**Background**
A company that builds and runs its own assembly and inspection lines needs a covered, motor-driven linear stage. The stage carries fixtures from station to station on a level machine bed. The company's own fitters maintain the lines and it pays for every repair. It will take 300 stages a year. The maker is a machining and assembly shop.

**Goals**
- Stroke 600 mm between limit signals, payload 20 kg, level use only.
- Top speed 2 m/s, reached within 120 mm from rest with full payload.
- Steady push of 200 N anywhere in the stroke.
- Return to a position within ±5 µm at steady temperature.
- A loaded carriage that coasts into either end at 2 m/s must do no damage.
- Screws and parts dropped from above must not reach the drive or guides.
- The cover comes off with the fixture plate in place. Grease points can be reached from the sides.
- Wearing parts, moving cables included, can be changed one by one with hand tools while the stage stays on its bed.
- Price about €6,000 without the servo drive.

**Constraints**
- At most 1,100 mm long, 310 mm wide with cables, and 120 mm from bed to fixture plate; at most 35 kg, for two people to lift.
- Bed: M6 threads in two rows of five, 200 mm apart along the row, rows 92 mm apart; two 6 mm dowels 600 mm apart in one row.
- Fixture plate: flat, four M8 screws on 210 × 226 mm; two 5 mm dowels 192 mm apart across the stage, 100 mm left of the plate's centre.
- Existing servo drive: 230 V AC supply, 325 V bus, 12 A rms at peak. M12 connectors to IEC 61076-2; limit signals at 24 V.
- Dry hall, light dust, no coolant.
- The maker's mill takes pieces up to 1.2 m long. Any die or mould must pay for itself within two years.

---

**1. What the moves ask**

Reaching 2 m/s in 120 mm takes 2²/(2 × 0.12) = 16.7 m/s². I estimate the moving parts at 8.9 kg, so with payload 28.9 kg moves and needs 28.9 × 16.7 = 482 N. The steady case is 200 N. A coasting overrun brings ½ × 28.9 × 2² = 58 J.

**2. Drive without a screw or belt**

A screw of 20 mm lead would turn at 6,000 rpm. With a 17 mm core and 900 mm between bearings it whirls at about 4,000 rpm with one end fixed and the other supported, and its motor adds length. A 25 mm belt stretches roughly 0.2 mm over half a metre under 200 N, a soft link for ±5 µm. A direct linear motor has neither fault.

An ironless motor has no magnetic pull but needs two facing rows of magnets. At €6,000 I take an iron core over one row: 96 magnets of 50 × 8 × 4 mm. The price is a pull of about 1.8 kN, an estimate to be tested.

The motor is rated 236 N continuous and 628 N peak. At an estimated 68 N/A, 236 N takes 3.5 A; at 63 N/A the peak takes 10 A of the drive's 12 A. Back-EMF at 2 m/s peaks near 111 V between phases (68/3 × 2 × √6), against a 325 V bus.

**3. A rigid cover with the carriage reaching round it**

Bellows that fold to a sixth pack to 120 mm at each end: 600 + 290 + 240 + 30 = 1,160 mm, too long. A sealing band over the carriage is one more wearing part. So a fixed cover spans the stage, and the carriage rises beside it in two wings that hold the fixture plate. The side slots stay open.

- Length: 290 carriage + 628 travel + 2 × 26 buffers + 2 × 15 end plates = 1,000 mm.
- Height: forcer back at 68, carriage web top at 88, 3 clearance, 7 ribs, 4 cover, 4 to the fixture plate = 106 mm.

A plain 4 mm cover would sag 3.5 mm under its own weight and touch the carriage, 3 mm below. Four ribs cut the sag to 0.8 mm. They pass through notches in the right end plate, so the cover draws out under the fixture plate.

The ball blocks reach 90 mm from the middle, 5 mm past a cover as wide as the end plates. So the cover has edges 1.5 mm thick that reach 92 mm and run in grooves in the wings, with 2 mm free beside them and 1.5 mm above. Wings cut back over their full height would end at 92 + 2 = 94 mm and break into the fixture plate's dowel holes, which begin at 96 − 2.5 = 93.5 mm. The grooves pass below these holes, which are therefore only 4 mm deep.

**4. Base and guides**

Milling the base from solid would start with about 23 kg of aluminium for a piece of about 9 kg. The price calls for a 6063 extrusion, 970 × 196 mm, with little more than its seats, feet and ends milled. The same section in steel would add some 17 kg and break the mass limit. Rail seats, track seat and scale land are cut in one set-up with the base bolted down as in use.

Two size 20 profile rails stand 136 mm apart, with four blocks 170 mm apart lengthwise. Pull and payload make 2,000 N, about 500 N a block; such blocks are commonly rated above 10 kN. Their standard sizes let the owner buy matched rails and blocks from several makers, though the rails must be drilled to order at 83 mm. The near blocks lie against a datum edge; the far ones find their place on their rail.

The carriage is a 6061 extrusion. Its 7 mm web carries half the pull from the blocks to the keel: 900 N × 43 mm / (290 × 7²/6 mm³) = 16 MPa.

**5. Holding a 0.8 mm air gap**

Four ground steel track plates carry the magnets. Moulded frames set the 10 mm pole pitch and 0.2 mm stainless foil covers them. A dowel sets each plate lengthwise; turned round, it won't seat.

The forcer has 18 coils on a stack of nominally 100 sheets, three teeth to four poles. Sheet and bond thickness scatter, so the stack is built to 50 to 50.5 mm and the count gives way. Four T-keys draw it into a milled aluminium tub, which is also the mould for the epoxy. Tub and carriage keel stay bare where they meet, for heat and earth.

**6. Position and ends of travel**

An optical tape scale lies under the cover on the far wall. The 1 µm read head is set to its gap from above. The 680 mm scale covers the 36 mm head over the full 628 mm. Three Hall latches give the first commutation.

One vane trips two slotted switches at ±300 mm. Buffers follow 14 mm later. Each end has two, rated 29 J each. Their peak force is about 7 kN at 79 mm height; about the end plate's lower edge this puts some 8 kN on each upper M6 screw, against 17 kN proof load. What preload adds must still be worked out.

**7. Cables beside the stage**

The motor cable is 7.5 mm thick and made for bends of five diameters, 37.5 mm. A chain of 38 mm radius suits it and is 92 mm high in place, under the far wing's lip. All three cables run unbroken from moulded M12 sockets to the forcer or read head. Chain and clamps open, so the cables are laid in made up. The limit switches' leads pass under the near rail in grooves, out of the blocks' way. A groove 4 mm wide passes no M12 plug, so each lead gets its plug once it is through. The plugs come loose with the switches, and the model draws the leads alone.

**Making, at 300 a year**

- Base, cover, carriage: extruded, sawn, milled, anodised. Three dies serve every stage.
- End plates and forcer housing: milled 6061.
- Laminations: stamped, 30,000 a year.
- Magnet frames: moulded PA6-GF30, 1,200 a year, located by a hole and a slot so that shrinkage doesn't matter.
- Track plates: bright bar, milled, ground, nickel plated. Core keys: bright bar, milled, zinc plated.
- Switch brackets, vane, track covers, rating plate, carriage lock: laser cut, and bent where needed.
- Tray, connector bracket, head bracket, cable anchor: sawn from stock sections, trimmed where needed, and drilled in jigs. Cable clamps: milled nylon strip.
- Slot liners: die-cut polyester, folded hot. Hall board: etched and placed.
- Bought: rails, blocks, magnets, coils, resin, scale, read head, switches, buffers, chain, connectors and screws.

**Assembly**

1. Fit dowels, scale, switch brackets and switch leads to the base; clamp each rail to its shoulder and screw it down; run on the blocks.
2. Stack the core, fit its keys, liners and coils, screw it into its housing, wire it and pot it.
3. Screw the forcer to the carriage and lower both onto the blocks before any magnet is in the base. Set the read head.
4. Screw two track segments into each half while the carriage stands in the other. Fit the switches.
5. Fit tray, chain, connectors, end plates and carriage lock, wire the plugs onto the switches' leads, and slide the cover in from the right.

**Service**

Grease nipples face outward under the wings. To exchange the forcer, take off fixture plate, cover and limit switches, which overhang the track plates by 0.7 mm. Then lift out two segments, roll the carriage over the empty half, free its cables and the chain's end, unscrew it from its blocks and lift it off.

The carriage lock is a flat bar, stowed on the base's near side with three M4 screws. To carry the stage, roll the carriage to the middle, screw the bar on upright with two of them, and run the third through the near skirt into its top hole. With the stage on end, the moving parts pull 8.9 × 9.81 = 87 N, and the upper screw in the base takes 87 × 66 / 12 = 480 N, little for an M4 of class 10.9. The bar must lie flat again before the stage runs.

**Check against the brief**

- Stroke 600 mm: met, 2 × (315 − 15) mm between trip points.
- Payload 20 kg: met for a load centred between the wings; about 500 N a block at rest, with the magnetic pull, against ratings above 10 kN.
- 2 m/s within 120 mm: met on paper; 628 N gives 92 mm. To be tested.
- Steady 200 N: not shown. The 236 N rating leaves 36 N for drag, and a standing carriage can draw 200/68 × √2 = 4.2 A in one phase, over the coils' 4 A. Both must be worked out, then tested warm.
- ±5 µm: to be tested; the head resolves 1 µm.
- Overrun at 2 m/s: to be tested; 58 J against buffers rated for 58 J leaves no margin, and the cables' joints will add to the carriage's mass, so the test needs them fitted. That calls for stronger buffers, or the maker's word that their emergency rating of 46 J each does no damage.
- Dropped parts from above: met for motor, rails and ball blocks in a straight fall, as the cover reaches 92 − 90 = 2 mm beyond the blocks' path on each side. Dust, or a screw that bounces, can still enter the side slots. A gutter there leaves 8.6 mm under the blocks, so small screws lie clear and larger parts can jam. The wings strike a part left lying on the cover's edges, and the fixture plate any that stands over 4 mm on its top, so both must be cleared before the stage runs. Here the need is missed: the slots need brushes and the carriage wipers, neither in the model yet.
- Cover off under the fixture plate: met, with a metre free on the right, which you must still confirm. Grease from the sides: met; a 15 mm coupler passes under the skirts.
- Wearing parts one by one: missed for the moving cables. Those of motor and Hall board are potted into the forcer and change with it; the encoder's changes with its read head. This stays open. All three need an M12 joint on the carriage, past the chain, where they don't bend; whether the joints fit beside the chain's end, within the 310 − 281 = 29 mm of width left, must still be checked.
- Size without those joints: met, 1,000 × 281 × 106 mm.
- Mass: the first estimate is 27.5 kg, and adding up the pieces gives about 31 kg. Both meet 35 kg; to be weighed.
- Drive voltage: not shown; the coils' own drop at 10 A comes on top of the 111 V and must be worked out.
- Bed and fixture plate: hole patterns met, dowel fits missed. Both holes of each pair are round H7, yet 10 K shifts the base on a steel bed by 600 × (23 − 12)·10⁻⁶ × 10 = 0.07 mm. One of each pair must become a slot. The fixture plate's dowels may stand out less than 4 mm; the brief gives no length, so I must ask you. M12 connectors: met for motor, Hall board and encoder, and for the limit switches, which work at 24 V as asked, by the plugs wired onto their leads.
- Light dust: the blocks have scrapers; the open scale is to be tested.
- Mill length: met, 1,000 mm at most. Price and tooling payback: not costed, and due before release. One magnet row, extrusions and stock sections serve them.

Weak spots still open: there is no brake, so the carriage slides freely without power. The carriage lock must hold it to the base whenever the stage is carried. At 2 m/s it can crush a hand in the open side slots, so the line needs a guard that stays locked until the carriage stands. At full continuous current the carriage may warm by some 40 K and widen 136 × 23·10⁻⁶ × 40 = 0.13 mm between the rails, whose seats are held parallel within 0.02 mm. The load this puts on the blocks must be worked out; the far ones may need a floating mount. The limit switches alone can't stop a fast carriage in 14 mm, so the drive's position limits must, and the lead of a new switch has to be threaded under the near rail before its plug is wired on. About 40 N of hand pressure at mid-span brings the cover down onto the carriage, so it needs deeper ribs; 14 mm of height is free.

The cables' M12 joints on the carriage, the brushes and wipers, the dowel slots and the cover's deeper ribs are not in the model that follows yet. They hold up its release, and the guard must stand before a stage runs on your line.

design.py (build123d, millimetres) builds the pieces and their assembly, and ends with product, the parts list, where each made piece names the folder of its shop programs. Its other words: bodies: what moves as one, the first standing still; joins: how the copies of a body hold; joints: a tree, each at 0 in the pose drawn; stops: copies that meet at the end of a range; loops: pins that close a linkage; cables: drawn only; order: each copy with the way it comes from, and how far; show: about six seconds of the product at work; limp: a chain's hinge; in_place: wound, tied or threaded where it sits; carries: the load of its use; yearly: how many are made in a year; spec: the ratings, loads, sizes and flows of such a product; drives: what moves each axis; tools: tool points with their payload. Part 1 of 2:

FILE: design.py
"""Covered linear motor stage: 600 stroke, iron-core forcer, two ball rails, optical scale."""

from math import acos, asin, atan2, cos, degrees, dist, pi, radians, sin, tan

from build123d import *


# Heights that end in _Z count from the machine bed. The near side is -y.

# ---- Threads and their holes: ISO 261 coarse, ISO 273 medium ----
PITCH = {3: 0.5, 4: 0.7, 5: 0.8, 6: 1.0, 8: 1.25}
TAP_DRILL = {3: 2.5, 4: 3.3, 5: 4.2, 6: 5.0, 8: 6.8}
CLEARANCE = {3: 3.4, 4: 4.5, 5: 5.5, 6: 6.6}
COUNTERBORE = {4: 8, 5: 10, 6: 11}
COUNTERSINK = {3: 6.72, 4: 8.96}  # ISO 10642
RUN_OUT = 3  # pitches drilled below a blind thread
LEAD_IN = 0.3  # chamfer on the mouths of tapped and reamed holes
DOWEL, DOWEL_LENGTH, DOWEL_HOLE = 4, 12, 7  # m6 in H7, shut in at both ends
DOWEL_SLIP = 4.2  # the mating piece's holes, which take up the error in pitch
CLINCH_HOLE = 4.2  # for M3 self-clinching nuts
SKIM = 0.5  # what an extrusion has over a milled face
DIE_RADIUS = 0.5

# ---- The stage ----
LENGTH, WIDTH, CORNER = 1000, 170, 4
STROKE = 600  # from limit switch to limit switch
PARKED = 6  # the carriage's middle, from the stage's

# ---- End plates ----
END_THICK, END_BOTTOM_Z, END_TOP_Z = 15, 2, 98
END_SCREWS = [(y, z) for y in (-60, 60) for z in (10, 33)]
END_SCREW, END_SCREW_SINK, END_SCREW_THREAD = 6, 6.5, 19
END_DOWELS = [(y, 8) for y in (-46, 46)]
LABEL, LABEL_RADIUS, LABEL_Z, LABEL_PLAY = (90, 42, 1), 5.5, 40, 0.2  # the recess for the rating plate

# ---- Buffers ----
# Each pair takes 58 J in its stroke, at about 7 kN: carriage and 20 kg coasting at 2 m/s. An upper end screw then carries 8 kN of its 17.
BUFFER_D, BUFFER_LENGTH, BUFFER_STROKE = 28, 26, 12  # squeezed, it swells to 36 and still clears rail and cover
BUFFER_RIM, BUFFER_WALL, BUFFER_FLOOR = 25, 3.5, 6
BUFFER_SCREW, BUFFER_THREAD = 6, 9.5
BUFFERS = [(y, 79) for y in (-70, 70)]

# ---- Base ----
BASE_LENGTH, BASE_WIDTH = LENGTH - 2 * END_THICK, 196
SEAT_Z, SHOULDER_Z = 42, 45
FLOOR_Z, TRACK_SEAT_Z, CHANNEL_WIDTH = 15, 14, 108
RELIEF_WIDTH, RELIEF_Z = 76, 6
VOID_Y, VOID_Z, VOID_RADIUS = (65, 89), (5, 30), 2
GUTTER_Y, GUTTER_Z = (80, 89), 38
SLOT_Z, SLOT_MOUTH, SLOT_LIP, SLOT_HEIGHT, SLOT_DEPTH = 32, 5, 2, 8.5, 6  # for M4 square nuts, DIN 557
MARK_Z, MARK_DEPTH = 4, 1
LANE_Y = 46  # the free lanes between the track and the walls
BED_HOLES = [(200 * i, y) for i in range(-2, 3) for y in (-LANE_Y, LANE_Y)]  # for ISO 4762 M6
BED_SINK = 7
BED_DOWELS, BED_DOWEL = [(x, LANE_Y) for x in (-300, 300)], 6  # H7
BASE_CLAMP_HOLES = [(x, 0) for x, y in BED_HOLES if y > 0]  # they hold it on the mill until its feet are faced
FLOOR_THREAD = 8

# ---- Guides: size 20 profile rail, ISO 12090-1 ----
RAIL_Y, RAIL_WIDTH, RAIL_HEIGHT, RAIL_LENGTH = 68, 20, 17.5, 966
RAIL_HOLES = [83 * (i - 5.5) for i in range(12)]
RAIL_SINK = 8.5
RAIL_SCREWS = [(x, y) for y in (-RAIL_Y, RAIL_Y) for x in RAIL_HOLES]
RAIL_LEAD_IN = 0.5  # at both ends, for the blocks' scrapers and balls
GUIDE_HEIGHT, BLOCK_WIDTH, BLOCK_LENGTH, BLOCK_LIFT, CAP_LENGTH = 30, 44, 50.5, 4.6, 13.5
BLOCKS = [(x, y) for y in (-RAIL_Y, RAIL_Y) for x in (-85, 85)]
BLOCK_HOLES, BLOCK_THREAD = [(x, y) for x in (-18, 18) for y in (-16, 16)], 6.5
NIPPLE_THREAD, NIPPLE_PITCH, NIPPLE_STUD = 6, 0.75, 5
PORT_X, PORT_Y, PORT_HEIGHT = 5.5, BLOCK_WIDTH / 2 - 0.5, 20  # in the cap's side, where a 15 coupler passes under the wing
CAP_HOLES, CAP_THREAD, CAP_SINK = [(y, 11) for y in (-16, 16)], 6, 2

# ---- Cover ----
COVER_THICK = 4
COVER_EDGE = (184, 1.5)  # thin edges that reach 2 beyond the blocks, in the wings' grooves
COVER_RIBS, RIB_WIDTH, RIB_DEPTH, RIB_SETBACK = [-36, -12, 12, 36], 5, 7, END_THICK + 0.5
RIB_PLAY = 0.5  # the ribs lie in notches of the right end plate, so the cover draws out from under a tooling plate
LINE_COUNT, LINE_PITCH, LINE_WIDTH, LINE_DEPTH = 33, 5, 2.4, 0.2  # shallow flutes along the top
COVER_SCREW_Y, COVER_THREAD = 45, 10
COVER_SCREWS = [(x * (LENGTH - END_THICK) / 2, y * COVER_SCREW_Y) for x in (-1, 1) for y in (-1, 1)]

# ---- Magnet track ----
POLE_PITCH, POLES, SEGMENTS = 10, 24, 4
MAGNET = (8, 50, 4)
SEGMENT_PITCH, PLATE_WIDTH, PLATE_THICK, PLATE_PLAY = POLES * POLE_PITCH, 80, 6, 0.1
PLATE_LENGTH = SEGMENT_PITCH - 2 * PLATE_PLAY
SEGMENT_X = [SEGMENT_PITCH * (i - (SEGMENTS - 1) / 2) for i in range(SEGMENTS)]
MAGNET_X = [POLE_PITCH * (i - (POLES - 1) / 2) for i in range(POLES)]
PLATE_HOLES = [(60 * (i - 1.5), y) for i in range(4) for y in (-35, 35)]
TRACK_SCREWS = [(s + x, y) for s in SEGMENT_X for x, y in PLATE_HOLES]
PLATE_DOWEL, TRACK_DOWEL_LENGTH, TRACK_DOWEL_HOLE = (60, 35), 10, 5.5  # sets a segment along the track; turned round, with its poles reversed, it won't seat
TRACK_DOWELS = [(s + PLATE_DOWEL[0], PLATE_DOWEL[1]) for s in SEGMENT_X]
FRAME_LENGTH, FRAME_WIDTH, FRAME_THICK, FRAME_PLAY = SEGMENT_PITCH - 2, 60, 3, 0.1
FRAME_PINS, FRAME_PIN, FRAME_PIN_LENGTH, FRAME_SLOT = [(0, -27.5), (100, -27.5)], 2, 8, 3.2
FOIL_THICK, FOIL_FOLD, FOIL_RADIUS, FOIL_PLAY, FOIL_LENGTH = 0.2, 3.7, 0.3, 0.3, SEGMENT_PITCH - 0.4
MAGNET_Z = TRACK_SEAT_Z + PLATE_THICK
AIR_GAP = 0.8

# ---- Forcer: three teeth to four poles ----
FORCER_Z = MAGNET_Z + MAGNET[2] + FOIL_THICK + AIR_GAP
COILS, TOOTH_PITCH, TOOTH_WIDTH, TOOTH_HEIGHT = 18, POLE_PITCH * 4 / 3, 6, 25
CORE_LENGTH, CORE_HEIGHT, CORE_X, PUNCH_RADIUS = 256, 36, 12, 0.5
SHEETS, SHEET_THICK = 100, 0.5
STACK = SHEETS * SHEET_THICK  # with its bond lines, the core is stacked to this height or up to one sheet more; the count gives way
SLOT_WIDTH = TOOTH_PITCH - TOOTH_WIDTH
TOOTH_X = [TOOTH_PITCH * (i - (COILS - 1) / 2) for i in range(COILS)]
SLOT_X = [TOOTH_PITCH * (i - COILS / 2) for i in range(COILS + 1)]
END_TOOTH_X = [way * (CORE_LENGTH - TOOTH_WIDTH) / 2 for way in (-1, 1)]
END_TOOTH_LIFT = 3  # the two unwound end teeth stop short, so that the core's ends don't cog
KEY_X = TOOTH_X[1::5]
KEY_WIDTH, KEY_HEIGHT, KEY_NECK, KEY_HEAD, KEY_PLAY, KEY_LIP = 14, 6, 8, 3.5, 0.1, 3
KEY_LENGTH, KEY_HOLES = STACK - 1, [-15, 15]
LINER_THICK, LINER_RADIUS, LINER_LENGTH = 0.25, 0.5, STACK + 2
COIL_BORE, COIL_BUILD, COIL_HEIGHT, COIL_LIFT = (6.6, 54), 3.1, 23, 1
TAG_X, TAG_Y, TAG_HEIGHT = 2, 28.5, 1.5  # the two ends of a coil's wire
THERMISTOR, SENSED_COILS = (6, 3, 1.5), [7, 8, 9]  # one on each phase, in the hot middle

# ---- Forcer housing ----
HOUSING_LENGTH, HOUSING_WIDTH, HOUSING_TOP, HOUSING_CORNER = 286, 70, 7, 3
HOUSING_HEIGHT = CORE_HEIGHT + HOUSING_TOP
ROOM_LENGTH, ROOM_WIDTH, ROOM_DEPTH, ROOM_RADIUS = 281, 64, CORE_HEIGHT - 1.5, 6.5
SEAT_WIDTH, SEAT_START = STACK + 2 * SHEET_THICK, -123  # sunk in the room's floor, it centres the core and takes the thickest stack
BAY_LENGTH = (ROOM_LENGTH - CORE_LENGTH) / 2 + CORE_X  # from the room's left end to the core
BAY_X = (ROOM_LENGTH - BAY_LENGTH) / 2
HUMP_END, HUMP_HEIGHT, WELL_WIDTH, WELL_DEPTH = -112, 55, 15, 53  # the cables leave from a well in the hump, above the rail
FORCER_SCREWS = [(CORE_X + x, y) for x in KEY_X for y in KEY_HOLES]
CORE_SCREWS, CORE_SCREW_SINK = [(CORE_X + x, 0) for x in KEY_X], 0.3
FORCER_DOWELS = [(CORE_X + x, 0) for x in (-115, 115)]
MOTOR_EXIT, HALL_EXIT = (-133.5, 47), (-122.5, 49)  # x and height, in the far wall
GROMMET_WALL, GROMMET_LIP, GROMMET_GRIP, GROMMET_LENGTH = 1.25, 1, 0.5, 5
FORCER_EARTH, HUMP_THREAD = (-134.5, -1), 9

# ---- Hall board, potted face down in the forcer's left end ----
BOARD_SIZE, BOARD_THICK, BOARD_CORNER = (21, 52), 1.6, 2
BOARD_X = CORE_X + TOOTH_X[0] - 2 * TOOTH_PITCH  # each latch stands in step with the teeth of its phase
BOARD_HOLES, BOARD_HOLE = [(0, -12), (0, 12)], 3.2
SPACER_LENGTH, SPACER_FLATS, SPACER_STUD = 30, 5.5, 6
BOARD_Z = FORCER_Z + ROOM_DEPTH - SPACER_LENGTH  # its back; the latches are 3 from the magnets, where the core's end doesn't bend the field
HALL_PITCH = POLE_PITCH * 2 / 3  # 120 electrical degrees
HALL_PADS, THERMISTOR_PADS, RESIN_SKIN = (0, 21), (0, -21), 1

# ---- Carriage ----
CARRIAGE_LENGTH, CARRIAGE_WIDTH = 290, 254
WING_WIDTH, WING_Z, SKIRT_WIDTH, SKIRT_Z, WEB_Z = 40, 106, 24, 71, 81
WEB_TOP_Z, HAUNCH_Y, HAUNCH_Z = 88, 60, 95
WING_GROOVE_Y, WING_GROOVE_Z = 94, 101  # clear of the cover's edges by 2 beside and 1.5 above
KEEL_WIDTH, KEEL_Z, KEEL_START = STACK, FORCER_Z + HOUSING_HEIGHT, HUMP_END + 1
PAD_Z, PAD_LENGTH, DATUM_WIDTH, DATUM_HEIGHT = SEAT_Z + GUIDE_HEIGHT, 52, 4, 6
STRIKER = 6  # the pads' ribs are left this thick at both ends, to meet the buffers' whole face
TOOL_HOLES, TOOL_THREAD, TOOL_LEAD_IN = [(x, y) for x in (-105, 105) for y in (-113, 113)], 16, 1
TOOL_DOWELS, TOOL_DOWEL, TOOL_DOWEL_DEPTH = [(-100, y) for y in (-96, 96)], 5, 4  # H7, ending above the wings' grooves
BLOCK_SCREWS = [(x + u, y + v) for x, y in BLOCKS for u, v in BLOCK_HOLES]
BLOCK_SCREW_Z, FORCER_SCREW_Z = 83, 80  # where the heads bear
CARRIAGE_CLAMP_HOLES = [(x, y) for x in (-125, 125) for y in (-RAIL_Y, RAIL_Y)]  # they hold it on the mill, down on the pads' ribs
NOTCH_END = -100  # the far skirt lets the cables out up to here
REBATE_Y, REBATE_Z = 120, 94  # the chain runs under the far wing's lip
TRAVEL = BASE_LENGTH - 2 * BUFFER_LENGTH - CARRIAGE_LENGTH  # from buffer to buffer

# ---- Carriage lock: a bar that lies on the base's near side, and stands up to pin the near skirt when the stage is carried ----
LOCK_BAR, LOCK_HOLES, LOCK_Z, LOCK_SINK = (75, 14, 4), [0, 12, 66], 10, 10
LOCK_THREADS = [(0, LOCK_Z), (LOCK_HOLES[1], LOCK_Z), (LOCK_HOLES[2], LOCK_Z), (0, LOCK_Z + LOCK_HOLES[1])]  # three to stow it, and one more to stand it up

# ---- Limit switches and vane ----
VANE_LENGTH, VANE_THICK, VANE_FOOT, VANE_RADIUS, VANE_TIP_Z = 30, 1, 16, 1, 40
VANE_HOLES = [(x, -10) for x in (-9, 9)]
SWITCH_X = [side * (STROKE + VANE_LENGTH) / 2 for side in (-1, 1)]
SWITCH_HOLES, SWITCH_TAB, SWITCH_OUTLET = [-17, -9], 3, (7, 3)
BRACKET_WIDTH, BRACKET_THICK, BRACKET_RADIUS, BRACKET_RISE = 11, 2, 2, 15
BRACKET_HEEL, BRACKET_RISER, BRACKET_TOE, BRACKET_HOLES = -52, -28, 4, [-47, -38]
BRACKET_SCREWS = [(s + x, -LANE_Y) for s in SWITCH_X for x in BRACKET_HOLES]

# ---- The switches' leads ----
LEAD_D, LEAD_X, LEAD_TIP_X = 3, [192, 346], [201, 362]
GROOVE_WIDTH, GROOVE_Z, GROOVE_END_Y = 4, 35, -84
SLEEVE_D, SLEEVE_LENGTH, SLEEVE_Y = 4.2, 12, -61  # squeezed in the groove, it takes a pull on the lead
DUCT, DUCT_Z, DUCT_LIP = (3.6, 6.6), 18, (2.5, 3)  # the left lead lies behind a lip in the near wall, clear of the bed screws
DUCT_Y = -CHANNEL_WIDTH / 2 - DUCT_LIP[0] - DUCT[0] / 2

# ---- Scale and read head, under the cover on the inside of the far wall ----
SCALE_LENGTH, SCALE_WIDTH, SCALE_THICK, SCALE_Z = 680, 8, 0.2, 35
LAND_Z, LEDGE = 26, 0.3  # the wall is skimmed down to here; the tape is laid against a ledge
SCALE_Y = CHANNEL_WIDTH / 2 + SKIM + LEDGE
HEAD, HEAD_GAP, HEAD_HOLES, HEAD_THREAD = (36, 10, 13.5), 0.8, [-12, 12], 6
HEAD_BACK_Y = SCALE_Y - SCALE_THICK - HEAD_GAP - HEAD[1]
HANGER_WALL, HANGER_DROP, HANGER_FOOT, HANGER_REACH = 5, 55, 15, 10
HANGER_SCREWS = [(x, HEAD_BACK_Y - HANGER_REACH) for x in HEAD_HOLES]
HANGER_HOLE, HANGER_WELL, HANGER_SINK, WASHER_THICK = 5, 10, 2.5, 0.5  # wide holes in the carriage: the gap is set from above
SIGHT, SIGHT_D = (0, 51), 12  # over the head's lamp, and for the shim that sets the gap

# ---- Cables, energy chain and tray ----
MOTOR_CABLE, SIGNAL_CABLE, CORE_D, WIRE_D = 7.5, 4.5, 2, 0.8
ANGLE_WALL, TRAY_LENGTH, TRAY_WIDTH, TRAY_HEIGHT, TRAY_X, TRAY_Z = 3, 500, 55, 15, 60, 0.5
TRAY_HOLES, TRAY_SCREW_Z, DRIVER_HOLE = [150 * (i - 1.5) for i in range(4)], 9.5, 7
LINKS, CHAIN_PITCH, CHAIN_RADIUS = 25, 20, 38  # enough to roll on until the buffers are squeezed home
CHAIN_WIDTH, CHAIN_HEIGHT, CHAIN_ROOM = 26, 12.5, (20, 9.5)
LINK_BAR, LINK_EYE, LINK_PIN, LINK_PLAY = 10, 9, 3, 0.1
LINK_TURN = degrees(2 * asin(CHAIN_PITCH / 2 / CHAIN_RADIUS))  # from stop to stop
CHAIN_Y, FIXED_END_X, MOVING_END_X = 135.5, -85, -45  # of the first and the last pin
LOWER_Z = TRAY_Z + ANGLE_WALL + CHAIN_HEIGHT / 2
UPPER_Z = LOWER_Z + 2 * CHAIN_RADIUS
TAIL, TAIL_THICK, TAIL_EAR = (40, 29), 2, 22  # of the end brackets
CLAMP, CLAMP_X, CLAMP_HOLES = (14, 28, 9), -32, [-3.5, 3.5]  # on each tail, behind the pin
TRAY_CLAMP_HOLES = [(FIXED_END_X + CLAMP_X - TRAY_X + x, CHAIN_Y - BASE_WIDTH / 2) for x in CLAMP_HOLES]
CLAMP_RIB, CLAMP_PLAY, CLAMP_SQUEEZE = 6, 0.3, 0.5
CLAMP_REBATES = [(way * CLAMP_RIB / 2, way * (CLAMP_RIB / 2 + count * d + CLAMP_PLAY), d - CLAMP_SQUEEZE) for way, count, d in ((-1, 2, SIGNAL_CABLE), (1, 1, MOTOR_CABLE))]
ANCHOR, ANCHOR_HOLES, ANCHOR_SCREW_Z, ANCHOR_THREAD = (32, 30, 10), [-10.5, 10.5], 75, 12
ANCHOR_X, ANCHOR_Z = MOVING_END_X + CLAMP_X, UPPER_Z - CHAIN_HEIGHT / 2

# ---- Connector bracket and earth, on the far side ----
PANEL_X, PANEL_Z, PANEL_HEIGHT, PANEL_FOOT = -230, 1, 47, 25
PANEL_SCREWS = [(16, z) for z in (11, 23)]
SOCKETS = [(28.5, 35.5), (41, 14), (16, 14)]  # motor, Hall and encoder: from the base's side, and above the bed
SOCKET_THREAD, SOCKET_PITCH, SOCKET_SHANK, SOCKET_NUT, SOCKET_HOLE, SOCKET_BACK = 16, 1.5, 8, 2.8, 16.2, 24
BASE_EARTH = (-160, 22)
SIDE_SCREWS = [BASE_EARTH, *[(PANEL_X + x, z) for x, z in PANEL_SCREWS]]
LUG_THICK, LUG_LENGTH, LUG_BARREL, LOCK_THICK = 0.8, 14, 3.6, 0.5

UP = (Align.CENTER, Align.CENTER, Align.MIN)
DOWN = (Align.CENTER, Align.CENTER, Align.MAX)


# ======== Features that many pieces share ========

def facing(way, points):
    """Places for holes or screws on a face that looks that way."""
    return [Plane(origin=point, z_dir=way).location for point in points]


def hole(d, depth, lead_in=0):
    Cylinder(d / 2, depth, align=DOWN, mode=Mode.SUBTRACT)
    if lead_in:
        Cone(d / 2, d / 2 + lead_in, lead_in, align=DOWN, mode=Mode.SUBTRACT)


def tapped(size, depth, lead_in=LEAD_IN):
    hole(size, depth, lead_in)
    hole(TAP_DRILL[size], depth + RUN_OUT * PITCH[size])


def counterbored(size, depth, sink):
    hole(CLEARANCE[size], depth)
    hole(COUNTERBORE[size], sink)


def countersunk(size, depth, sink=0):
    hole(CLEARANCE[size], depth, (COUNTERSINK[size] - CLEARANCE[size]) / 2 + sink)


def mill_away(xs, ys, zs):
    """Takes out all that lies between these pairs of coordinates."""
    with Locations(tuple(sum(pair) / 2 for pair in (xs, ys, zs))):
        Box(*(abs(b - a) for a, b in (xs, ys, zs)), mode=Mode.SUBTRACT)


def both_sides(half):
    """A closed outline from its right half, which runs from the bottom up."""
    return half + [(-u, v) for u, v in reversed(half)]


def channel_section(width, height, thick, radius):
    """A folded U, open downward, with the outside of its back on v = 0."""
    with BuildSketch() as section:
        Rectangle(width, height, align=(Align.CENTER, Align.MAX))
        fillet(section.vertices().group_by(Axis.Y)[-1], radius + thick)
        with Locations((0, -thick - height)):
            RectangleRounded(width - 2 * thick, 2 * height, radius, mode=Mode.SUBTRACT)
    return section.sketch


# ======== The fixed link ========

def base_section():
    """The base as extruded."""
    side, wall, shoulder = BASE_WIDTH / 2, CHANNEL_WIDTH / 2, RAIL_Y - RAIL_WIDTH / 2 + SKIM
    slot = [(side, -SLOT_MOUTH / 2), (side - SLOT_LIP, -SLOT_MOUTH / 2), (side - SLOT_LIP, -SLOT_HEIGHT / 2), (side - SLOT_DEPTH, -SLOT_HEIGHT / 2)]
    with BuildSketch() as section:
        Polygon(*both_sides([
            (RELIEF_WIDTH / 2, RELIEF_Z), (RELIEF_WIDTH / 2, -SKIM), (side, -SKIM),
            (side, MARK_Z - MARK_DEPTH), (side - MARK_DEPTH, MARK_Z), (side, MARK_Z + MARK_DEPTH),
            *[(y, SLOT_Z + z) for y, z in slot], *[(y, SLOT_Z - z) for y, z in reversed(slot)],
            (side, SEAT_Z), (GUTTER_Y[1], SEAT_Z), (GUTTER_Y[1], GUTTER_Z), (GUTTER_Y[0], GUTTER_Z),
            (GUTTER_Y[0], SEAT_Z + SKIM), (shoulder, SEAT_Z + SKIM), (shoulder, SHOULDER_Z), (wall, SHOULDER_Z), (wall, FLOOR_Z)]), align=None)
        with Locations((DUCT_Y, DUCT_Z)):
            Rectangle(*DUCT, align=(Align.CENTER, Align.MIN), mode=Mode.SUBTRACT)
        with Locations((DUCT_Y, DUCT_Z + DUCT[1])):
            Rectangle(-DUCT_Y, DUCT[1] - DUCT_LIP[1], align=(Align.MIN, Align.MAX), mode=Mode.SUBTRACT)
        fillet(section.vertices(), DIE_RADIUS)
        with Locations([(way * sum(VOID_Y) / 2, sum(VOID_Z) / 2) for way in (-1, 1)]):
            RectangleRounded(VOID_Y[1] - VOID_Y[0], VOID_Z[1] - VOID_Z[0], VOID_RADIUS, mode=Mode.SUBTRACT)
    return section.sketch


def make_base():
    ends, side, shoulder = (-LENGTH / 2, LENGTH / 2), BASE_WIDTH / 2, RAIL_Y - RAIL_WIDTH / 2
    with BuildPart() as base:
        extrude(Plane.YZ * base_section(), BASE_LENGTH / 2, both=True)
        mill_away(ends, (-side, side), (-SKIM, 0))
        # Both rails' seats and shoulders, the scale's land and the track's seat, all parallel within 0.02
        for way in (-1, 1):
            mill_away(ends, (way * shoulder, way * GUTTER_Y[0]), (SEAT_Z, SHOULDER_Z))
        mill_away(ends, (0, SCALE_Y - LEDGE), (LAND_Z, SHOULDER_Z))
        mill_away(ends, (0, SCALE_Y), (SCALE_Z - SCALE_WIDTH / 2, SHOULDER_Z))
        mill_away(ends, (-PLATE_WIDTH / 2 - PLATE_PLAY, PLATE_WIDTH / 2 + PLATE_PLAY), (TRACK_SEAT_Z, FLOOR_Z))
        with BuildSketch(Plane.XY.offset(GROOVE_Z)):
            with Locations([(x, (GROOVE_END_Y - LANE_Y) / 2) for x in LEAD_X]):
                SlotCenterToCenter(-GROOVE_END_Y - LANE_Y, GROOVE_WIDTH, rotation=90)
        extrude(amount=SHOULDER_Z - GROOVE_Z, mode=Mode.SUBTRACT)
        with Locations([(x, y, SEAT_Z) for x, y in RAIL_SCREWS]):
            hole(5, SEAT_Z - VOID_Z[1] + VOID_RADIUS, LEAD_IN)
        with Locations([(x, y, TRACK_SEAT_Z) for x, y in TRACK_SCREWS]):
            hole(4, TRACK_SEAT_Z, LEAD_IN)
        with Locations([(x, y, TRACK_SEAT_Z) for x, y in TRACK_DOWELS]):
            hole(DOWEL, TRACK_DOWEL_HOLE, LEAD_IN)
        with Locations([(x, y, TRACK_SEAT_Z) for x, y in BASE_CLAMP_HOLES]):
            hole(CLEARANCE[6], TRACK_SEAT_Z)
        # The two lanes of the floor
        with Locations([(x, y, FLOOR_Z) for x, y in BED_HOLES]):
            counterbored(6, FLOOR_Z, BED_SINK)
        with Locations(facing((0, 0, -1), [(x, y, 0) for x, y in BED_DOWELS])):
            hole(BED_DOWEL, FLOOR_Z, LEAD_IN)
        with Locations([(x, y, FLOOR_Z) for x, y in BRACKET_SCREWS]):
            tapped(3, FLOOR_THREAD)
        # The far side
        with Locations(facing((0, 1, 0), [(TRAY_X + x, side, TRAY_SCREW_Z) for x in TRAY_HOLES])):
            hole(3, side - VOID_Y[1], LEAD_IN)
        with Locations(facing((0, 1, 0), [(x, side, z) for x, z in SIDE_SCREWS])):
            hole(4, side - VOID_Y[1], LEAD_IN)
        # The near side
        with Locations(facing((0, -1, 0), [(x, -side, z) for x, z in LOCK_THREADS])):
            hole(4, side - VOID_Y[1], LEAD_IN)
        # Both ends
        for way in (-1, 1):
            with Locations(facing((way, 0, 0), [(way * BASE_LENGTH / 2, y, z) for y, z in END_SCREWS])):
                tapped(END_SCREW, END_SCREW_THREAD)
            with Locations(facing((way, 0, 0), [(way * BASE_LENGTH / 2, y, z) for y, z in END_DOWELS])):
                hole(DOWEL, DOWEL_HOLE, LEAD_IN)
    return base.part


def cover_section():
    """The cover as extruded, with its underside on v = 0."""
    with BuildSketch() as section:
        Rectangle(WIDTH, COVER_THICK, align=(Align.CENTER, Align.MIN))
        Rectangle(*COVER_EDGE, align=(Align.CENTER, Align.MIN))
        with Locations([(y, 0) for y in COVER_RIBS]):
            Rectangle(RIB_WIDTH, RIB_DEPTH, align=(Align.CENTER, Align.MAX))
        fillet(section.vertices().filter_by_position(Axis.X, 1 - WIDTH / 2, WIDTH / 2 - 1), DIE_RADIUS)
        with Locations((0, COVER_THICK)):
            with GridLocations(LINE_PITCH, 0, LINE_COUNT, 1):
                Polygon((-LINE_WIDTH / 2, 0), (0, -LINE_DEPTH), (LINE_WIDTH / 2, 0), (0, LINE_DEPTH), align=None, mode=Mode.SUBTRACT)
    return section.sketch


def make_cover():
    with BuildPart() as cover:
        extrude(Plane.YZ * cover_section(), LENGTH / 2, both=True)
        mill_away((-LENGTH / 2, RIB_SETBACK - LENGTH / 2), (-WIDTH / 2, WIDTH / 2), (-RIB_DEPTH, 0))
        sides = cover.edges().filter_by(Axis.Z).group_by(Axis.Y)
        fillet(sides[0] + sides[-1], CORNER)
        with Locations([(x, y, COVER_THICK) for x, y in COVER_SCREWS]):
            countersunk(4, COVER_THICK)
    return cover.part


def end_plate_blank():
    """What both end plates share; the inner face lies on x = 0."""
    with BuildPart() as plate:
        with Locations((0, 0, END_BOTTOM_Z)):
            Box(END_THICK, WIDTH, END_TOP_Z - END_BOTTOM_Z, align=(Align.MIN, Align.CENTER, Align.MIN))
        fillet(plate.edges().filter_by(Axis.Z).group_by(Axis.X)[-1], CORNER)
        with Locations(facing((1, 0, 0), [(END_THICK, y, z) for y, z in END_SCREWS])):
            counterbored(END_SCREW, END_THICK, END_SCREW_SINK)
        with Locations(facing((-1, 0, 0), [(0, y, z) for y, z in END_DOWELS])):
            hole(DOWEL_SLIP, DOWEL_HOLE, LEAD_IN)
        with Locations(facing((-1, 0, 0), [(0, y, z) for y, z in BUFFERS])):
            tapped(BUFFER_SCREW, BUFFER_THREAD)
        with Locations([(END_THICK / 2, way * COVER_SCREW_Y, END_TOP_Z) for way in (-1, 1)]):
            tapped(4, COVER_THREAD)
    return plate.part


def make_end_plate():
    blank = end_plate_blank()
    with BuildPart() as plate:
        add(blank)
        with Locations([(END_THICK / 2, y, END_TOP_Z) for y in COVER_RIBS]):
            Box(END_THICK, RIB_WIDTH + 2 * RIB_PLAY, RIB_DEPTH + RIB_PLAY, align=DOWN, mode=Mode.SUBTRACT)
    return plate.part


def make_label_end_plate():
    blank = end_plate_blank()
    with BuildPart() as plate:
        add(blank)
        with BuildSketch(Plane.YZ.offset(END_THICK)):
            with Locations((0, LABEL_Z)):
                RectangleRounded(*LABEL[:2], LABEL_RADIUS)
        extrude(amount=-LABEL[2], mode=Mode.SUBTRACT)
    return plate.part


def make_rating_plate():
    with BuildPart() as plate:
        with BuildSketch():
            RectangleRounded(LABEL[0] - 2 * LABEL_PLAY, LABEL[1] - 2 * LABEL_PLAY, LABEL_RADIUS)
        extrude(amount=LABEL[2])
    return plate.part


def make_track_plate():
    with BuildPart() as plate:
        Box(PLATE_LENGTH, PLATE_WIDTH, PLATE_THICK, align=UP)
        with Locations([(x, y, PLATE_THICK) for x, y in PLATE_HOLES]):
            hole(CLEARANCE[4], PLATE_THICK)
        with Locations([(x, y, PLATE_THICK) for x, y in FRAME_PINS]):
            hole(FRAME_PIN, PLATE_THICK, LEAD_IN)
        with Locations(facing((0, 0, -1), [(*PLATE_DOWEL, 0)])):
            hole(DOWEL_SLIP, PLATE_THICK)
    return plate.part


def make_magnet_frame():
    """A ladder that keeps the magnets at their pitch; a hole and a slot locate it whatever it shrinks."""
    with BuildPart() as frame:
        with BuildSketch():
            Rectangle(FRAME_LENGTH, FRAME_WIDTH)
            with Locations([(x, 0) for x in MAGNET_X]):
                Rectangle(MAGNET[0] + 2 * FRAME_PLAY, MAGNET[1] + 4 * FRAME_PLAY, mode=Mode.SUBTRACT)
            with Locations(FRAME_PINS[0]):
                Circle(FRAME_PIN / 2 + FRAME_PLAY, mode=Mode.SUBTRACT)
            with Locations(FRAME_PINS[1]):
                SlotOverall(FRAME_SLOT, FRAME_PIN + 2 * FRAME_PLAY, mode=Mode.SUBTRACT)
        extrude(amount=FRAME_THICK)
    return frame.part


def make_track_cover():
    """Non-magnetic foil whose folds reach over the frame; its top lies on z = 0."""
    with BuildPart() as foil:
        extrude(Plane.YZ * channel_section(FRAME_WIDTH + 2 * (FOIL_PLAY + FOIL_THICK), FOIL_FOLD, FOIL_THICK, FOIL_RADIUS), FOIL_LENGTH / 2, both=True)
    return foil.part


def make_switch_bracket():
    """A Z that stands on z = 0, with the switch's beam above x = 0."""
    low, high = BRACKET_THICK / 2, BRACKET_RISE - BRACKET_THICK / 2
    with BuildPart() as bracket:
        with BuildSketch(Plane.XZ):
            with BuildLine():
                FilletPolyline((BRACKET_HEEL, low), (BRACKET_RISER, low), (BRACKET_RISER, high), (BRACKET_TOE, high), radius=BRACKET_RADIUS + low)
            trace(line_width=BRACKET_THICK)
        extrude(amount=BRACKET_WIDTH / 2, both=True)
        with Locations([(x, 0, BRACKET_THICK) for x in BRACKET_HOLES]):
            hole(CLEARANCE[3], BRACKET_THICK)
        with Locations([(x, 0, BRACKET_RISE) for x in SWITCH_HOLES]):
            hole(CLINCH_HOLE, BRACKET_THICK)
    return bracket.part


def make_carriage_lock():
    """A flat bar that lies on z = 0, with its first hole at the origin."""
    with BuildPart() as lock:
        with BuildSketch():
            with Locations((LOCK_HOLES[-1] / 2, 0)):
                RectangleRounded(*LOCK_BAR[:2], 2)
        extrude(amount=LOCK_BAR[2])
        with Locations([(x, 0, LOCK_BAR[2]) for x in LOCK_HOLES]):
            hole(CLEARANCE[4], LOCK_BAR[2])
    return lock.part


def make_cable_tray():
    """A channel that carries and guides the chain's lower run, with its inner heel on the x axis."""
    with BuildPart() as tray:
        with BuildSketch(Plane.YZ):
            Rectangle(TRAY_WIDTH, TRAY_HEIGHT, align=Align.MIN)
            with Locations((ANGLE_WALL, ANGLE_WALL)):
                Rectangle(TRAY_WIDTH - 2 * ANGLE_WALL, TRAY_HEIGHT, align=Align.MIN, mode=Mode.SUBTRACT)
        extrude(amount=TRAY_LENGTH / 2, both=True)
        with Locations(facing((0, 1, 0), [(x, TRAY_WIDTH, TRAY_SCREW_Z - TRAY_Z) for x in TRAY_HOLES])):
            hole(CLEARANCE[3], TRAY_WIDTH)
            hole(DRIVER_HOLE, ANGLE_WALL)
        with Locations([(x, y, ANGLE_WALL) for x, y in TRAY_CLAMP_HOLES]):
            hole(3, ANGLE_WALL, LEAD_IN)
    return tray.part


def make_cable_clamp():
    """A saddle that grips the sheaths: the two signal cables on one side of its screws, the motor cable on the other."""
    with BuildPart() as clamp:
        Box(*CLAMP, align=UP)
        for inner, outer, depth in CLAMP_REBATES:
            mill_away((-CLAMP[0], CLAMP[0]), (inner, outer), (0, depth))
        with Locations([(x, 0, CLAMP[2]) for x in CLAMP_HOLES]):
            hole(CLEARANCE[3], CLAMP[2])
    return clamp.part


def make_connector_bracket():
    """A bare angle for the three sockets, with its heel on the z axis and the bed on z = 0."""
    with BuildPart() as bracket:
        with BuildSketch(Plane.XY.offset(PANEL_Z)):
            Rectangle(PANEL_FOOT, ANGLE_WALL, align=Align.MIN)
            Rectangle(ANGLE_WALL, TRAY_WIDTH, align=Align.MIN)
        extrude(amount=PANEL_HEIGHT)
        with Locations(facing((1, 0, 0), [(ANGLE_WALL, y, z) for y, z in SOCKETS])):
            hole(SOCKET_HOLE, ANGLE_WALL, LEAD_IN)
        with Locations(facing((0, 1, 0), [(x, ANGLE_WALL, z) for x, z in PANEL_SCREWS])):
            hole(CLEARANCE[4], ANGLE_WALL)
    return bracket.part


# ======== The moving link ========

def carriage_section():
    """The carriage as extruded."""
    side, pad = CARRIAGE_WIDTH / 2, (RAIL_Y - BLOCK_WIDTH / 2, RAIL_Y + BLOCK_WIDTH / 2 + DATUM_WIDTH)
    with BuildSketch() as section:
        Polygon(*both_sides([
            (KEEL_WIDTH / 2, KEEL_Z - SKIM), (KEEL_WIDTH / 2, WEB_Z),
            (pad[0], WEB_Z), (pad[0], PAD_Z - DATUM_HEIGHT), (pad[1], PAD_Z - DATUM_HEIGHT), (pad[1], WEB_Z),
            (side - SKIRT_WIDTH, WEB_Z), (side - SKIRT_WIDTH, SKIRT_Z), (side, SKIRT_Z), (side, WING_Z + SKIM),
            (side - WING_WIDTH, WING_Z + SKIM), (side - WING_WIDTH, WING_GROOVE_Z), (WING_GROOVE_Y, WING_GROOVE_Z), (WING_GROOVE_Y, HAUNCH_Z), (HAUNCH_Y, HAUNCH_Z), (HAUNCH_Y, WEB_TOP_Z)]), align=None)
        with Locations((REBATE_Y, REBATE_Z)):
            Rectangle(WING_WIDTH, WING_Z, align=(Align.MIN, Align.MAX), mode=Mode.SUBTRACT)
        fillet(section.vertices(), DIE_RADIUS)
    return section.sketch


def make_carriage():
    """The keel's face is kept bare of anodising: it takes the forcer's heat, and earths the carriage through it."""
    end, side, low = CARRIAGE_LENGTH / 2, CARRIAGE_WIDTH / 2, PAD_Z - DATUM_HEIGHT
    inner, datum = RAIL_Y - BLOCK_WIDTH / 2 - 1, RAIL_Y + BLOCK_WIDTH / 2
    outer, pad_x, striker = datum + DATUM_WIDTH + 1, BLOCKS[1][0], end - STRIKER
    with BuildPart() as carriage:
        extrude(Plane.YZ * carriage_section(), end, both=True)
        # Tool face, keel, cable notch and the ribs between pads and strikers
        mill_away((-end, end), (-side, side), (WING_Z, WING_Z + SKIM))
        mill_away((-end, end), (-inner, inner), (low, KEEL_Z))
        mill_away((-end, KEEL_START), (-inner, inner), (low, WEB_Z))
        mill_away((-end, NOTCH_END), (outer, side), (low, WEB_Z))
        for way in (-1, 1):
            for xs in ((-striker, -pad_x - PAD_LENGTH / 2), (PAD_LENGTH / 2 - pad_x, pad_x - PAD_LENGTH / 2), (pad_x + PAD_LENGTH / 2, striker)):
                mill_away(xs, (way * inner, way * outer), (low, WEB_Z))
        # Block pads; the near ones keep a datum edge, and on the far ones the blocks find their own place
        mill_away((-striker, striker), (-datum, -inner), (low, PAD_Z))
        mill_away((-striker, striker), (inner, outer), (low, PAD_Z))
        with Locations([(x, y, WING_Z) for x, y in BLOCK_SCREWS]):
            counterbored(5, WING_Z - PAD_Z, WING_Z - BLOCK_SCREW_Z)
        with Locations([(x, y, WEB_TOP_Z) for x, y in FORCER_SCREWS]):
            counterbored(5, WEB_TOP_Z - KEEL_Z, WEB_TOP_Z - FORCER_SCREW_Z)
        with Locations([(x, y, WING_Z) for x, y in TOOL_HOLES]):
            tapped(8, TOOL_THREAD, TOOL_LEAD_IN)
        with Locations([(x, y, WING_Z) for x, y in TOOL_DOWELS]):
            hole(TOOL_DOWEL, TOOL_DOWEL_DEPTH, LEAD_IN)
        with Locations([(x, y, WEB_TOP_Z) for x, y in HANGER_SCREWS]):
            hole(HANGER_HOLE, WEB_TOP_Z - WEB_Z)
            hole(HANGER_WELL, HANGER_SINK)
        with Locations((*SIGHT, WEB_TOP_Z)):
            hole(SIGHT_D, WEB_TOP_Z - WEB_Z)
        with Locations([(x, y, HAUNCH_Z) for x, y in CARRIAGE_CLAMP_HOLES]):
            hole(CLEARANCE[6], HAUNCH_Z - WEB_Z)
        # From below, and from both sides
        with Locations(facing((0, 0, -1), [(x, y, KEEL_Z) for x, y in FORCER_DOWELS])):
            hole(DOWEL_SLIP, DOWEL_HOLE, LEAD_IN)
        with Locations(facing((0, 0, -1), [(x, y - LANE_Y, WEB_Z) for x, y in VANE_HOLES])):
            hole(3, WEB_TOP_Z - WEB_Z, LEAD_IN)
        with Locations(facing((0, 1, 0), [(ANCHOR_X + x, REBATE_Y, ANCHOR_SCREW_Z) for x in ANCHOR_HOLES])):
            tapped(4, ANCHOR_THREAD)
        with Locations(facing((0, -1, 0), [(0, -side, LOCK_Z + LOCK_HOLES[-1])])):
            hole(4, SKIRT_WIDTH)
            hole(COUNTERBORE[4], LOCK_SINK)
    return carriage.part


def make_forcer_housing():
    """A tub of bare, earthed metal, open only toward the track, that is also the mould for the potting; its rim lies on z = 0."""
    with BuildPart() as housing:
        with BuildSketch():
            RectangleRounded(HOUSING_LENGTH, HOUSING_WIDTH, HOUSING_CORNER)
        extrude(amount=HUMP_HEIGHT)
        mill_away((HUMP_END, HOUSING_LENGTH), (-HOUSING_WIDTH, HOUSING_WIDTH), (HOUSING_HEIGHT, HUMP_HEIGHT))
        with BuildSketch():
            RectangleRounded(ROOM_LENGTH, ROOM_WIDTH, ROOM_RADIUS)
        extrude(amount=ROOM_DEPTH, mode=Mode.SUBTRACT)
        chamfer(housing.faces().sort_by(Axis.Z)[0].inner_wires()[0].edges(), LEAD_IN)
        # The core's seat, which widens at the right end for the core's corners
        with BuildSketch():
            with Locations((SEAT_START, 0)):
                RectangleRounded(ROOM_LENGTH / 2 - SEAT_START, SEAT_WIDTH, ROOM_RADIUS, align=(Align.MIN, Align.CENTER))
            with Locations((BAY_X, 0)):
                RectangleRounded(BAY_LENGTH, ROOM_WIDTH, ROOM_RADIUS)
        extrude(amount=CORE_HEIGHT, mode=Mode.SUBTRACT)
        # The well and the cables' exits
        with BuildSketch():
            with Locations((-BAY_X, (ROOM_WIDTH - WELL_WIDTH) / 2)):
                RectangleRounded(BAY_LENGTH, WELL_WIDTH, ROOM_RADIUS)
        extrude(amount=WELL_DEPTH, mode=Mode.SUBTRACT)
        for (x, z), d in ((MOTOR_EXIT, MOTOR_CABLE), (HALL_EXIT, SIGNAL_CABLE)):
            with Locations(facing((0, 1, 0), [(x, HOUSING_WIDTH / 2, z)])):
                hole(d + 2 * GROMMET_WALL, WELL_WIDTH / 2, LEAD_IN)
        # In the back
        with Locations([(x, y, HOUSING_HEIGHT) for x, y in FORCER_SCREWS]):
            hole(CLEARANCE[5], HOUSING_TOP)
        with Locations([(x, y, HOUSING_HEIGHT) for x, y in CORE_SCREWS]):
            countersunk(4, HOUSING_TOP, CORE_SCREW_SINK)
        with Locations([(x, y, HOUSING_HEIGHT) for x, y in FORCER_DOWELS]):
            hole(DOWEL, HOUSING_TOP, LEAD_IN)
        # In the floor, under the hump
        with Locations(facing((0, 0, -1), [(BOARD_X + x, y, ROOM_DEPTH) for x, y in BOARD_HOLES])):
            tapped(3, HUMP_THREAD)
        with Locations(facing((0, 0, -1), [(*FORCER_EARTH, ROOM_DEPTH)])):
            tapped(4, HUMP_THREAD)
    return housing.part


def key_slot_section():
    """A T-slot in the back of the core, which lies on v = 0."""
    with BuildSketch() as section:
        Rectangle(KEY_NECK + 2 * KEY_PLAY, KEY_LIP, align=(Align.CENTER, Align.MAX))
        with Locations((0, -KEY_LIP)):
            RectangleRounded(KEY_WIDTH + 6 * KEY_PLAY, KEY_HEAD + 3 * KEY_PLAY, PUNCH_RADIUS / 2, align=(Align.CENTER, Align.MAX))
    return section.sketch


def make_lamination():
    """A comb with the tips of its wound teeth on y = 0."""
    key_slot = key_slot_section()
    with BuildPart() as lamination:
        with BuildSketch():
            Rectangle(CORE_LENGTH, CORE_HEIGHT, align=(Align.CENTER, Align.MIN))
            with Locations([(x, 0) for x in SLOT_X]):
                RectangleRounded(SLOT_WIDTH, 2 * TOOTH_HEIGHT, PUNCH_RADIUS, mode=Mode.SUBTRACT)
            with Locations([(x, 0) for x in END_TOOTH_X]):
                Rectangle(TOOTH_WIDTH, 2 * END_TOOTH_LIFT, mode=Mode.SUBTRACT)
            with Locations([(x, CORE_HEIGHT) for x in KEY_X]):
                add(key_slot, mode=Mode.SUBTRACT)
        extrude(amount=SHEET_THICK)
    return lamination.part


def make_core_key():
    """A T-bar through the stack; its shoulders lie on z = 0."""
    with BuildPart() as key:
        Box(KEY_WIDTH, KEY_LENGTH, KEY_HEAD, align=DOWN)
        Box(KEY_NECK, KEY_LENGTH, KEY_HEIGHT - KEY_HEAD, align=UP)
        with Locations([(0, y, KEY_HEIGHT - KEY_HEAD) for y in KEY_HOLES]):
            hole(5, KEY_HEIGHT, LEAD_IN)
        with Locations((0, 0, KEY_HEIGHT - KEY_HEAD)):
            hole(4, KEY_HEIGHT, LEAD_IN)
    return key.part


def make_slot_liner():
    """Insulates a slot of the core; its back lies on z = 0."""
    with BuildPart() as liner:
        extrude(Plane.XZ * channel_section(SLOT_WIDTH, TOOTH_HEIGHT, LINER_THICK, LINER_RADIUS), LINER_LENGTH / 2, both=True)
    return liner.part


def make_vane():
    """Hangs from z = 0, with the middle of its blade on y = 0."""
    with BuildPart() as vane:
        with BuildSketch(Plane.YZ):
            with BuildLine():
                FilletPolyline((-VANE_FOOT, -VANE_THICK / 2), (0, -VANE_THICK / 2), (0, VANE_TIP_Z - WEB_Z), radius=VANE_RADIUS + VANE_THICK / 2)
            trace(line_width=VANE_THICK)
        extrude(amount=VANE_LENGTH / 2, both=True)
        with Locations(VANE_HOLES):
            hole(CLEARANCE[3], VANE_THICK)
    return vane.part


def make_head_bracket():
    """An angle with its heel on the x axis."""
    with BuildPart() as bracket:
        with BuildSketch(Plane.YZ):
            Rectangle(HANGER_FOOT, HANGER_WALL, align=(Align.MIN, Align.MAX))
            Rectangle(HANGER_WALL, HANGER_DROP, align=(Align.MIN, Align.MAX))
        extrude(amount=HEAD[0] / 2, both=True)
        with Locations([(x, HANGER_REACH, 0) for x in HEAD_HOLES]):
            hole(3, HANGER_WALL, LEAD_IN)
        with Locations(facing((0, 1, 0), [(x, HANGER_WALL, SCALE_Z - WEB_Z) for x in HEAD_HOLES])):
            countersunk(3, HANGER_WALL)
    return bracket.part


def make_cable_anchor():
    """Carries the chain's moving end on z = 0, and bears on the far skirt at y = 0."""
    with BuildPart() as anchor:
        Box(*ANCHOR, align=(Align.CENTER, Align.MIN, Align.MAX))
        with Locations(facing((0, 1, 0), [(x, ANCHOR[1], ANCHOR_SCREW_Z - ANCHOR_Z) for x in ANCHOR_HOLES])):
            hole(CLEARANCE[4], ANCHOR[1])
        with Locations([(x, CHAIN_Y - REBATE_Y, 0) for x in CLAMP_HOLES]):
            hole(3, ANCHOR[2], LEAD_IN)
    return anchor.part


def make_hall_board():
    with BuildPart() as board:
        with BuildSketch():
            RectangleRounded(*BOARD_SIZE, BOARD_CORNER)
            with Locations(BOARD_HOLES):
                Circle(BOARD_HOLE / 2, mode=Mode.SUBTRACT)
        extrude(amount=BOARD_THICK)
    return board.part


# ======== Bought pieces ========

def rail_section(play=0.0):
    """The rail's outline, with a waist between its ball tracks."""
    side, top = RAIL_WIDTH / 2 + play, RAIL_HEIGHT + play
    with BuildSketch() as section:
        Polygon(*both_sides([(side - 0.5, 0), (side, 0.5), (side, 6), (side - 2.5, 8.5), (side - 2.5, 11), (side, 13.5), (side, top - 1.5), (side - 1.5, top)]), align=None)
    return section.sketch


def make_rail():
    with BuildPart() as rail:
        extrude(Plane.YZ * rail_section(), RAIL_LENGTH / 2 - RAIL_LEAD_IN, both=True)
        for way in (-1, 1):
            loft([Plane.YZ.offset(way * (RAIL_LENGTH / 2 - back)) * rail_section(back - RAIL_LEAD_IN) for back in (RAIL_LEAD_IN, 0)], ruled=True)
        with Locations([(x, 0, RAIL_HEIGHT) for x in RAIL_HOLES]):
            hole(6, RAIL_HEIGHT)
            hole(9.5, RAIL_SINK)
    return rail.part


def make_guide_block():
    """The rail's underside lies on z = 0."""
    with BuildPart() as block:
        with Locations((0, 0, BLOCK_LIFT)):
            Box(BLOCK_LENGTH, BLOCK_WIDTH, GUIDE_HEIGHT - BLOCK_LIFT, align=UP)
        chamfer(block.edges().filter_by(Axis.X), 0.5)
        extrude(Plane.YZ * rail_section(0.05), BLOCK_LENGTH, both=True, mode=Mode.SUBTRACT)
        with Locations((0, 0, GUIDE_HEIGHT)):
            Box(BLOCK_LENGTH, 18, 0.5, align=DOWN, mode=Mode.SUBTRACT)
        with Locations([(x, y, GUIDE_HEIGHT) for x, y in BLOCK_HOLES]):
            hole(5, BLOCK_THREAD)
        for way in (-1, 1):
            with Locations(facing((way, 0, 0), [(way * BLOCK_LENGTH / 2, y, z) for y, z in CAP_HOLES])):
                hole(3, CAP_THREAD)
    return block.part


def make_return_cap():
    """Turns the balls round, and ends in the scraper; it lies against the block at x = 0."""
    with BuildPart() as cap:
        for length, inset in ((CAP_LENGTH - 2.5, 0.5), (CAP_LENGTH, 1.5)):
            with BuildSketch(Plane.YZ):
                with Locations((0, BLOCK_LIFT)):
                    RectangleRounded(BLOCK_WIDTH - 2 * inset, GUIDE_HEIGHT - BLOCK_LIFT - inset, 2, align=(Align.CENTER, Align.MIN))
            extrude(amount=length)
        extrude(Plane.YZ * rail_section(0.1), CAP_LENGTH, both=True, mode=Mode.SUBTRACT)
        with Locations(facing((1, 0, 0), [(CAP_LENGTH, y, z) for y, z in CAP_HOLES])):
            hole(3.2, CAP_LENGTH)
            hole(6.2, CAP_SINK)
        for way in (-1, 1):  # a port stays blind until it is pierced for a nipple
            with Locations(facing((0, way, 0), [(PORT_X, way * PORT_Y, PORT_HEIGHT)])):
                hole(NIPPLE_THREAD, NIPPLE_STUD + 1)
    return cap.part


def make_grease_nipple():
    """DIN 71412 A."""
    with BuildPart() as nipple:
        with BuildSketch():
            RegularPolygon(3.5, 6, major_radius=False)
        extrude(amount=3)
        with BuildSketch(Plane.XZ):
            Polygon((0, 3), (2.9, 3), (2.2, 5.5), (3.25, 7), (3.25, 8), (2, 10), (0, 10), align=None)
        revolve(axis=Axis.Z)
        Cylinder(NIPPLE_THREAD / 2, NIPPLE_STUD, align=DOWN)
    return nipple.part


def make_magnet():
    with BuildPart() as magnet:
        Box(*MAGNET)
    return magnet.part


def coil_section():
    with BuildSketch() as section:
        RectangleRounded(COIL_BORE[0] + 2 * COIL_BUILD, COIL_BORE[1] + 2 * COIL_BUILD, COIL_BUILD + 0.9)
        RectangleRounded(*COIL_BORE, 0.9, mode=Mode.SUBTRACT)
    return section.sketch


def make_coil():
    """72 turns of 0.75 wire, with both ends brought out on top."""
    with BuildPart() as coil:
        extrude(coil_section(), COIL_HEIGHT)
        with Locations([(way * TAG_X, TAG_Y, COIL_HEIGHT) for way in (-1, 1)]):
            Cylinder(0.5, TAG_HEIGHT, align=UP)
    return coil.part

def make_potting():
    """The resin that fills the housing to its rim; it stands on z = 0, with the core's middle at x = 0."""
    coil, top, board = coil_section(), COIL_LIFT + COIL_HEIGHT, BOARD_Z - FORCER_Z
    with BuildPart() as potting:
        with BuildSketch():
            with Locations((-CORE_X, 0)):
                RectangleRounded(ROOM_LENGTH, ROOM_WIDTH, ROOM_RADIUS)
        extrude(amount=ROOM_DEPTH)
        Box(CORE_LENGTH, STACK, CORE_HEIGHT, align=UP, mode=Mode.SUBTRACT)
        with Locations([(x, 0, 0) for x in END_TOOTH_X]):
            Box(TOOTH_WIDTH, STACK, END_TOOTH_LIFT, align=UP)
        with Locations([(x, 0, 0) for x in SLOT_X]):
            Box(SLOT_WIDTH, LINER_LENGTH, TOOTH_HEIGHT, align=UP, mode=Mode.SUBTRACT)
            Box(SLOT_WIDTH - 2 * LINER_THICK, LINER_LENGTH, top, align=UP)
        with BuildSketch(Plane.XY.offset(COIL_LIFT)):
            with Locations([(x, 0) for x in TOOTH_X]):
                add(coil)
        extrude(amount=COIL_HEIGHT, mode=Mode.SUBTRACT)
        mill_away((-CORE_LENGTH, -CORE_LENGTH / 2), (-ROOM_WIDTH, ROOM_WIDTH), (board, ROOM_DEPTH))
        with Locations((BOARD_X - CORE_X, 0, RESIN_SKIN)):
            Box(*BOARD_SIZE, board, align=UP, mode=Mode.SUBTRACT)
        for way in (-1, 1):
            mill_away((-CORE_LENGTH, CORE_LENGTH / 2 - TOOTH_WIDTH), (way * STACK / 2, way * ROOM_WIDTH / 2), (top, CORE_HEIGHT))
    return potting.part


def make_thermistor():
    with BuildPart() as thermistor:
        Box(*THERMISTOR, align=UP)
        fillet(thermistor.edges().filter_by(Axis.Z), 1)
    return thermistor.part


def make_board_spacer():
    """M3, male and female; its shoulder bears on z = 0."""
    with BuildPart() as spacer:
        with BuildSketch():
            RegularPolygon(SPACER_FLATS / 2, 6, major_radius=False)
        extrude(amount=SPACER_LENGTH)
        Cylinder(1.5, SPACER_STUD, align=DOWN)
        with Locations((0, 0, SPACER_LENGTH)):
            hole(3, SPACER_STUD + 1)
    return spacer.part


def make_clinch_nut():
    """M3; its body stands on z = 0."""
    with BuildPart() as nut:
        Cylinder(3.15, 1.5, align=UP)
        Cylinder(CLINCH_HOLE / 2, 0.9, align=DOWN)
        Cylinder(1.5, 3, mode=Mode.SUBTRACT)
    return nut.part


def discs(x, d, inner, outer, mode=Mode.ADD):
    """A disc about a chain pin at x in each side plate, between these distances from the chain's middle."""
    with Locations([(x, way * (inner + outer) / 2, 0) for way in (-1, 1)]):
        Cylinder(d / 2, outer - inner, rotation=(90, 0, 0), mode=mode)


def link_eyes(x, pins):
    """A half lap at x: the inner halves with their pins, or the outer ones with their holes."""
    inner, outer = CHAIN_ROOM[0] / 2, CHAIN_WIDTH / 2
    lap = (inner + outer) / 2 + (-LINK_PLAY if pins else LINK_PLAY)
    kept, cut = ((inner, lap), (lap, outer)) if pins else ((lap, outer), (inner, lap))
    discs(x, LINK_EYE + 2 * LINK_PLAY, *cut, Mode.SUBTRACT)
    discs(x, LINK_EYE, *kept)
    discs(x, *((LINK_PIN, inner, outer) if pins else (LINK_PIN + LINK_PLAY, inner, outer, Mode.SUBTRACT)))


def link_section():
    """A link's side from pin to pin. Its end faces meet the next link's below the pins when straight, and above them at the chain's radius."""
    half = CHAIN_HEIGHT / 2
    cut = half * tan(radians(LINK_TURN / 2))
    with BuildSketch() as section:
        Polygon((0, -half), (CHAIN_PITCH, -half), (CHAIN_PITCH, 0), (CHAIN_PITCH - cut, half), (cut, half), (0, 0), align=None)
    return section.sketch


def make_chain_link():
    """Its pins lie on the y axis, and the chain bends toward +z."""
    with BuildPart() as link:
        extrude(Plane.XZ * link_section(), CHAIN_WIDTH / 2, both=True)
        Box(CHAIN_PITCH, *CHAIN_ROOM, align=(Align.MIN, Align.CENTER, Align.CENTER), mode=Mode.SUBTRACT)
        with Locations((0, 0, 0), (CHAIN_PITCH, 0, 0)):
            Box(CHAIN_PITCH - LINK_BAR, CHAIN_ROOM[0], CHAIN_HEIGHT, mode=Mode.SUBTRACT)
        link_eyes(0, pins=True)
        link_eyes(CHAIN_PITCH, pins=False)
    return link.part


def bracket_tail(width, front):
    """The floor of a chain's end bracket, which the clamp's screws hold down."""
    with Locations((-front, 0, -CHAIN_HEIGHT / 2)):
        Box(TAIL[0] - front, width, TAIL_THICK, align=(Align.MAX, Align.CENTER, Align.MIN))
    with Locations([(CLAMP_X + x, 0, 0) for x in CLAMP_HOLES]):
        hole(3.2, CHAIN_HEIGHT)


def make_chain_fixed_end():
    """Its holes lie on the y axis."""
    with BuildPart() as end:
        extrude(Plane.XZ * Pos(-CHAIN_PITCH, 0) * link_section(), CHAIN_WIDTH / 2, both=True)
        Box(2 * CHAIN_PITCH, CHAIN_ROOM[0], CHAIN_HEIGHT, mode=Mode.SUBTRACT)
        mill_away((-CHAIN_PITCH, -LINK_BAR), (-CHAIN_WIDTH, CHAIN_WIDTH), (-CHAIN_HEIGHT, CHAIN_HEIGHT))
        link_eyes(0, pins=False)
        bracket_tail(CHAIN_WIDTH, CHAIN_HEIGHT / 2)
    return end.part


def make_chain_moving_end():
    """The last link pivots between its ears, on pins that lie on the y axis."""
    with BuildPart() as end:
        with BuildSketch(Plane.XZ):
            with Locations((CHAIN_HEIGHT / 2, 0)):
                RectangleRounded(TAIL_EAR + CHAIN_HEIGHT / 2, CHAIN_HEIGHT, LINK_EYE / 2, align=(Align.MAX, Align.CENTER))
        extrude(amount=TAIL[1] / 2, both=True)
        Box(2 * TAIL[0], CHAIN_WIDTH + 2 * LINK_PLAY, CHAIN_HEIGHT, mode=Mode.SUBTRACT)
        discs(0, LINK_PIN, (CHAIN_ROOM[0] + CHAIN_WIDTH) / 4, TAIL[1] / 2)
        bracket_tail(TAIL[1], CHAIN_HEIGHT)
    return end.part
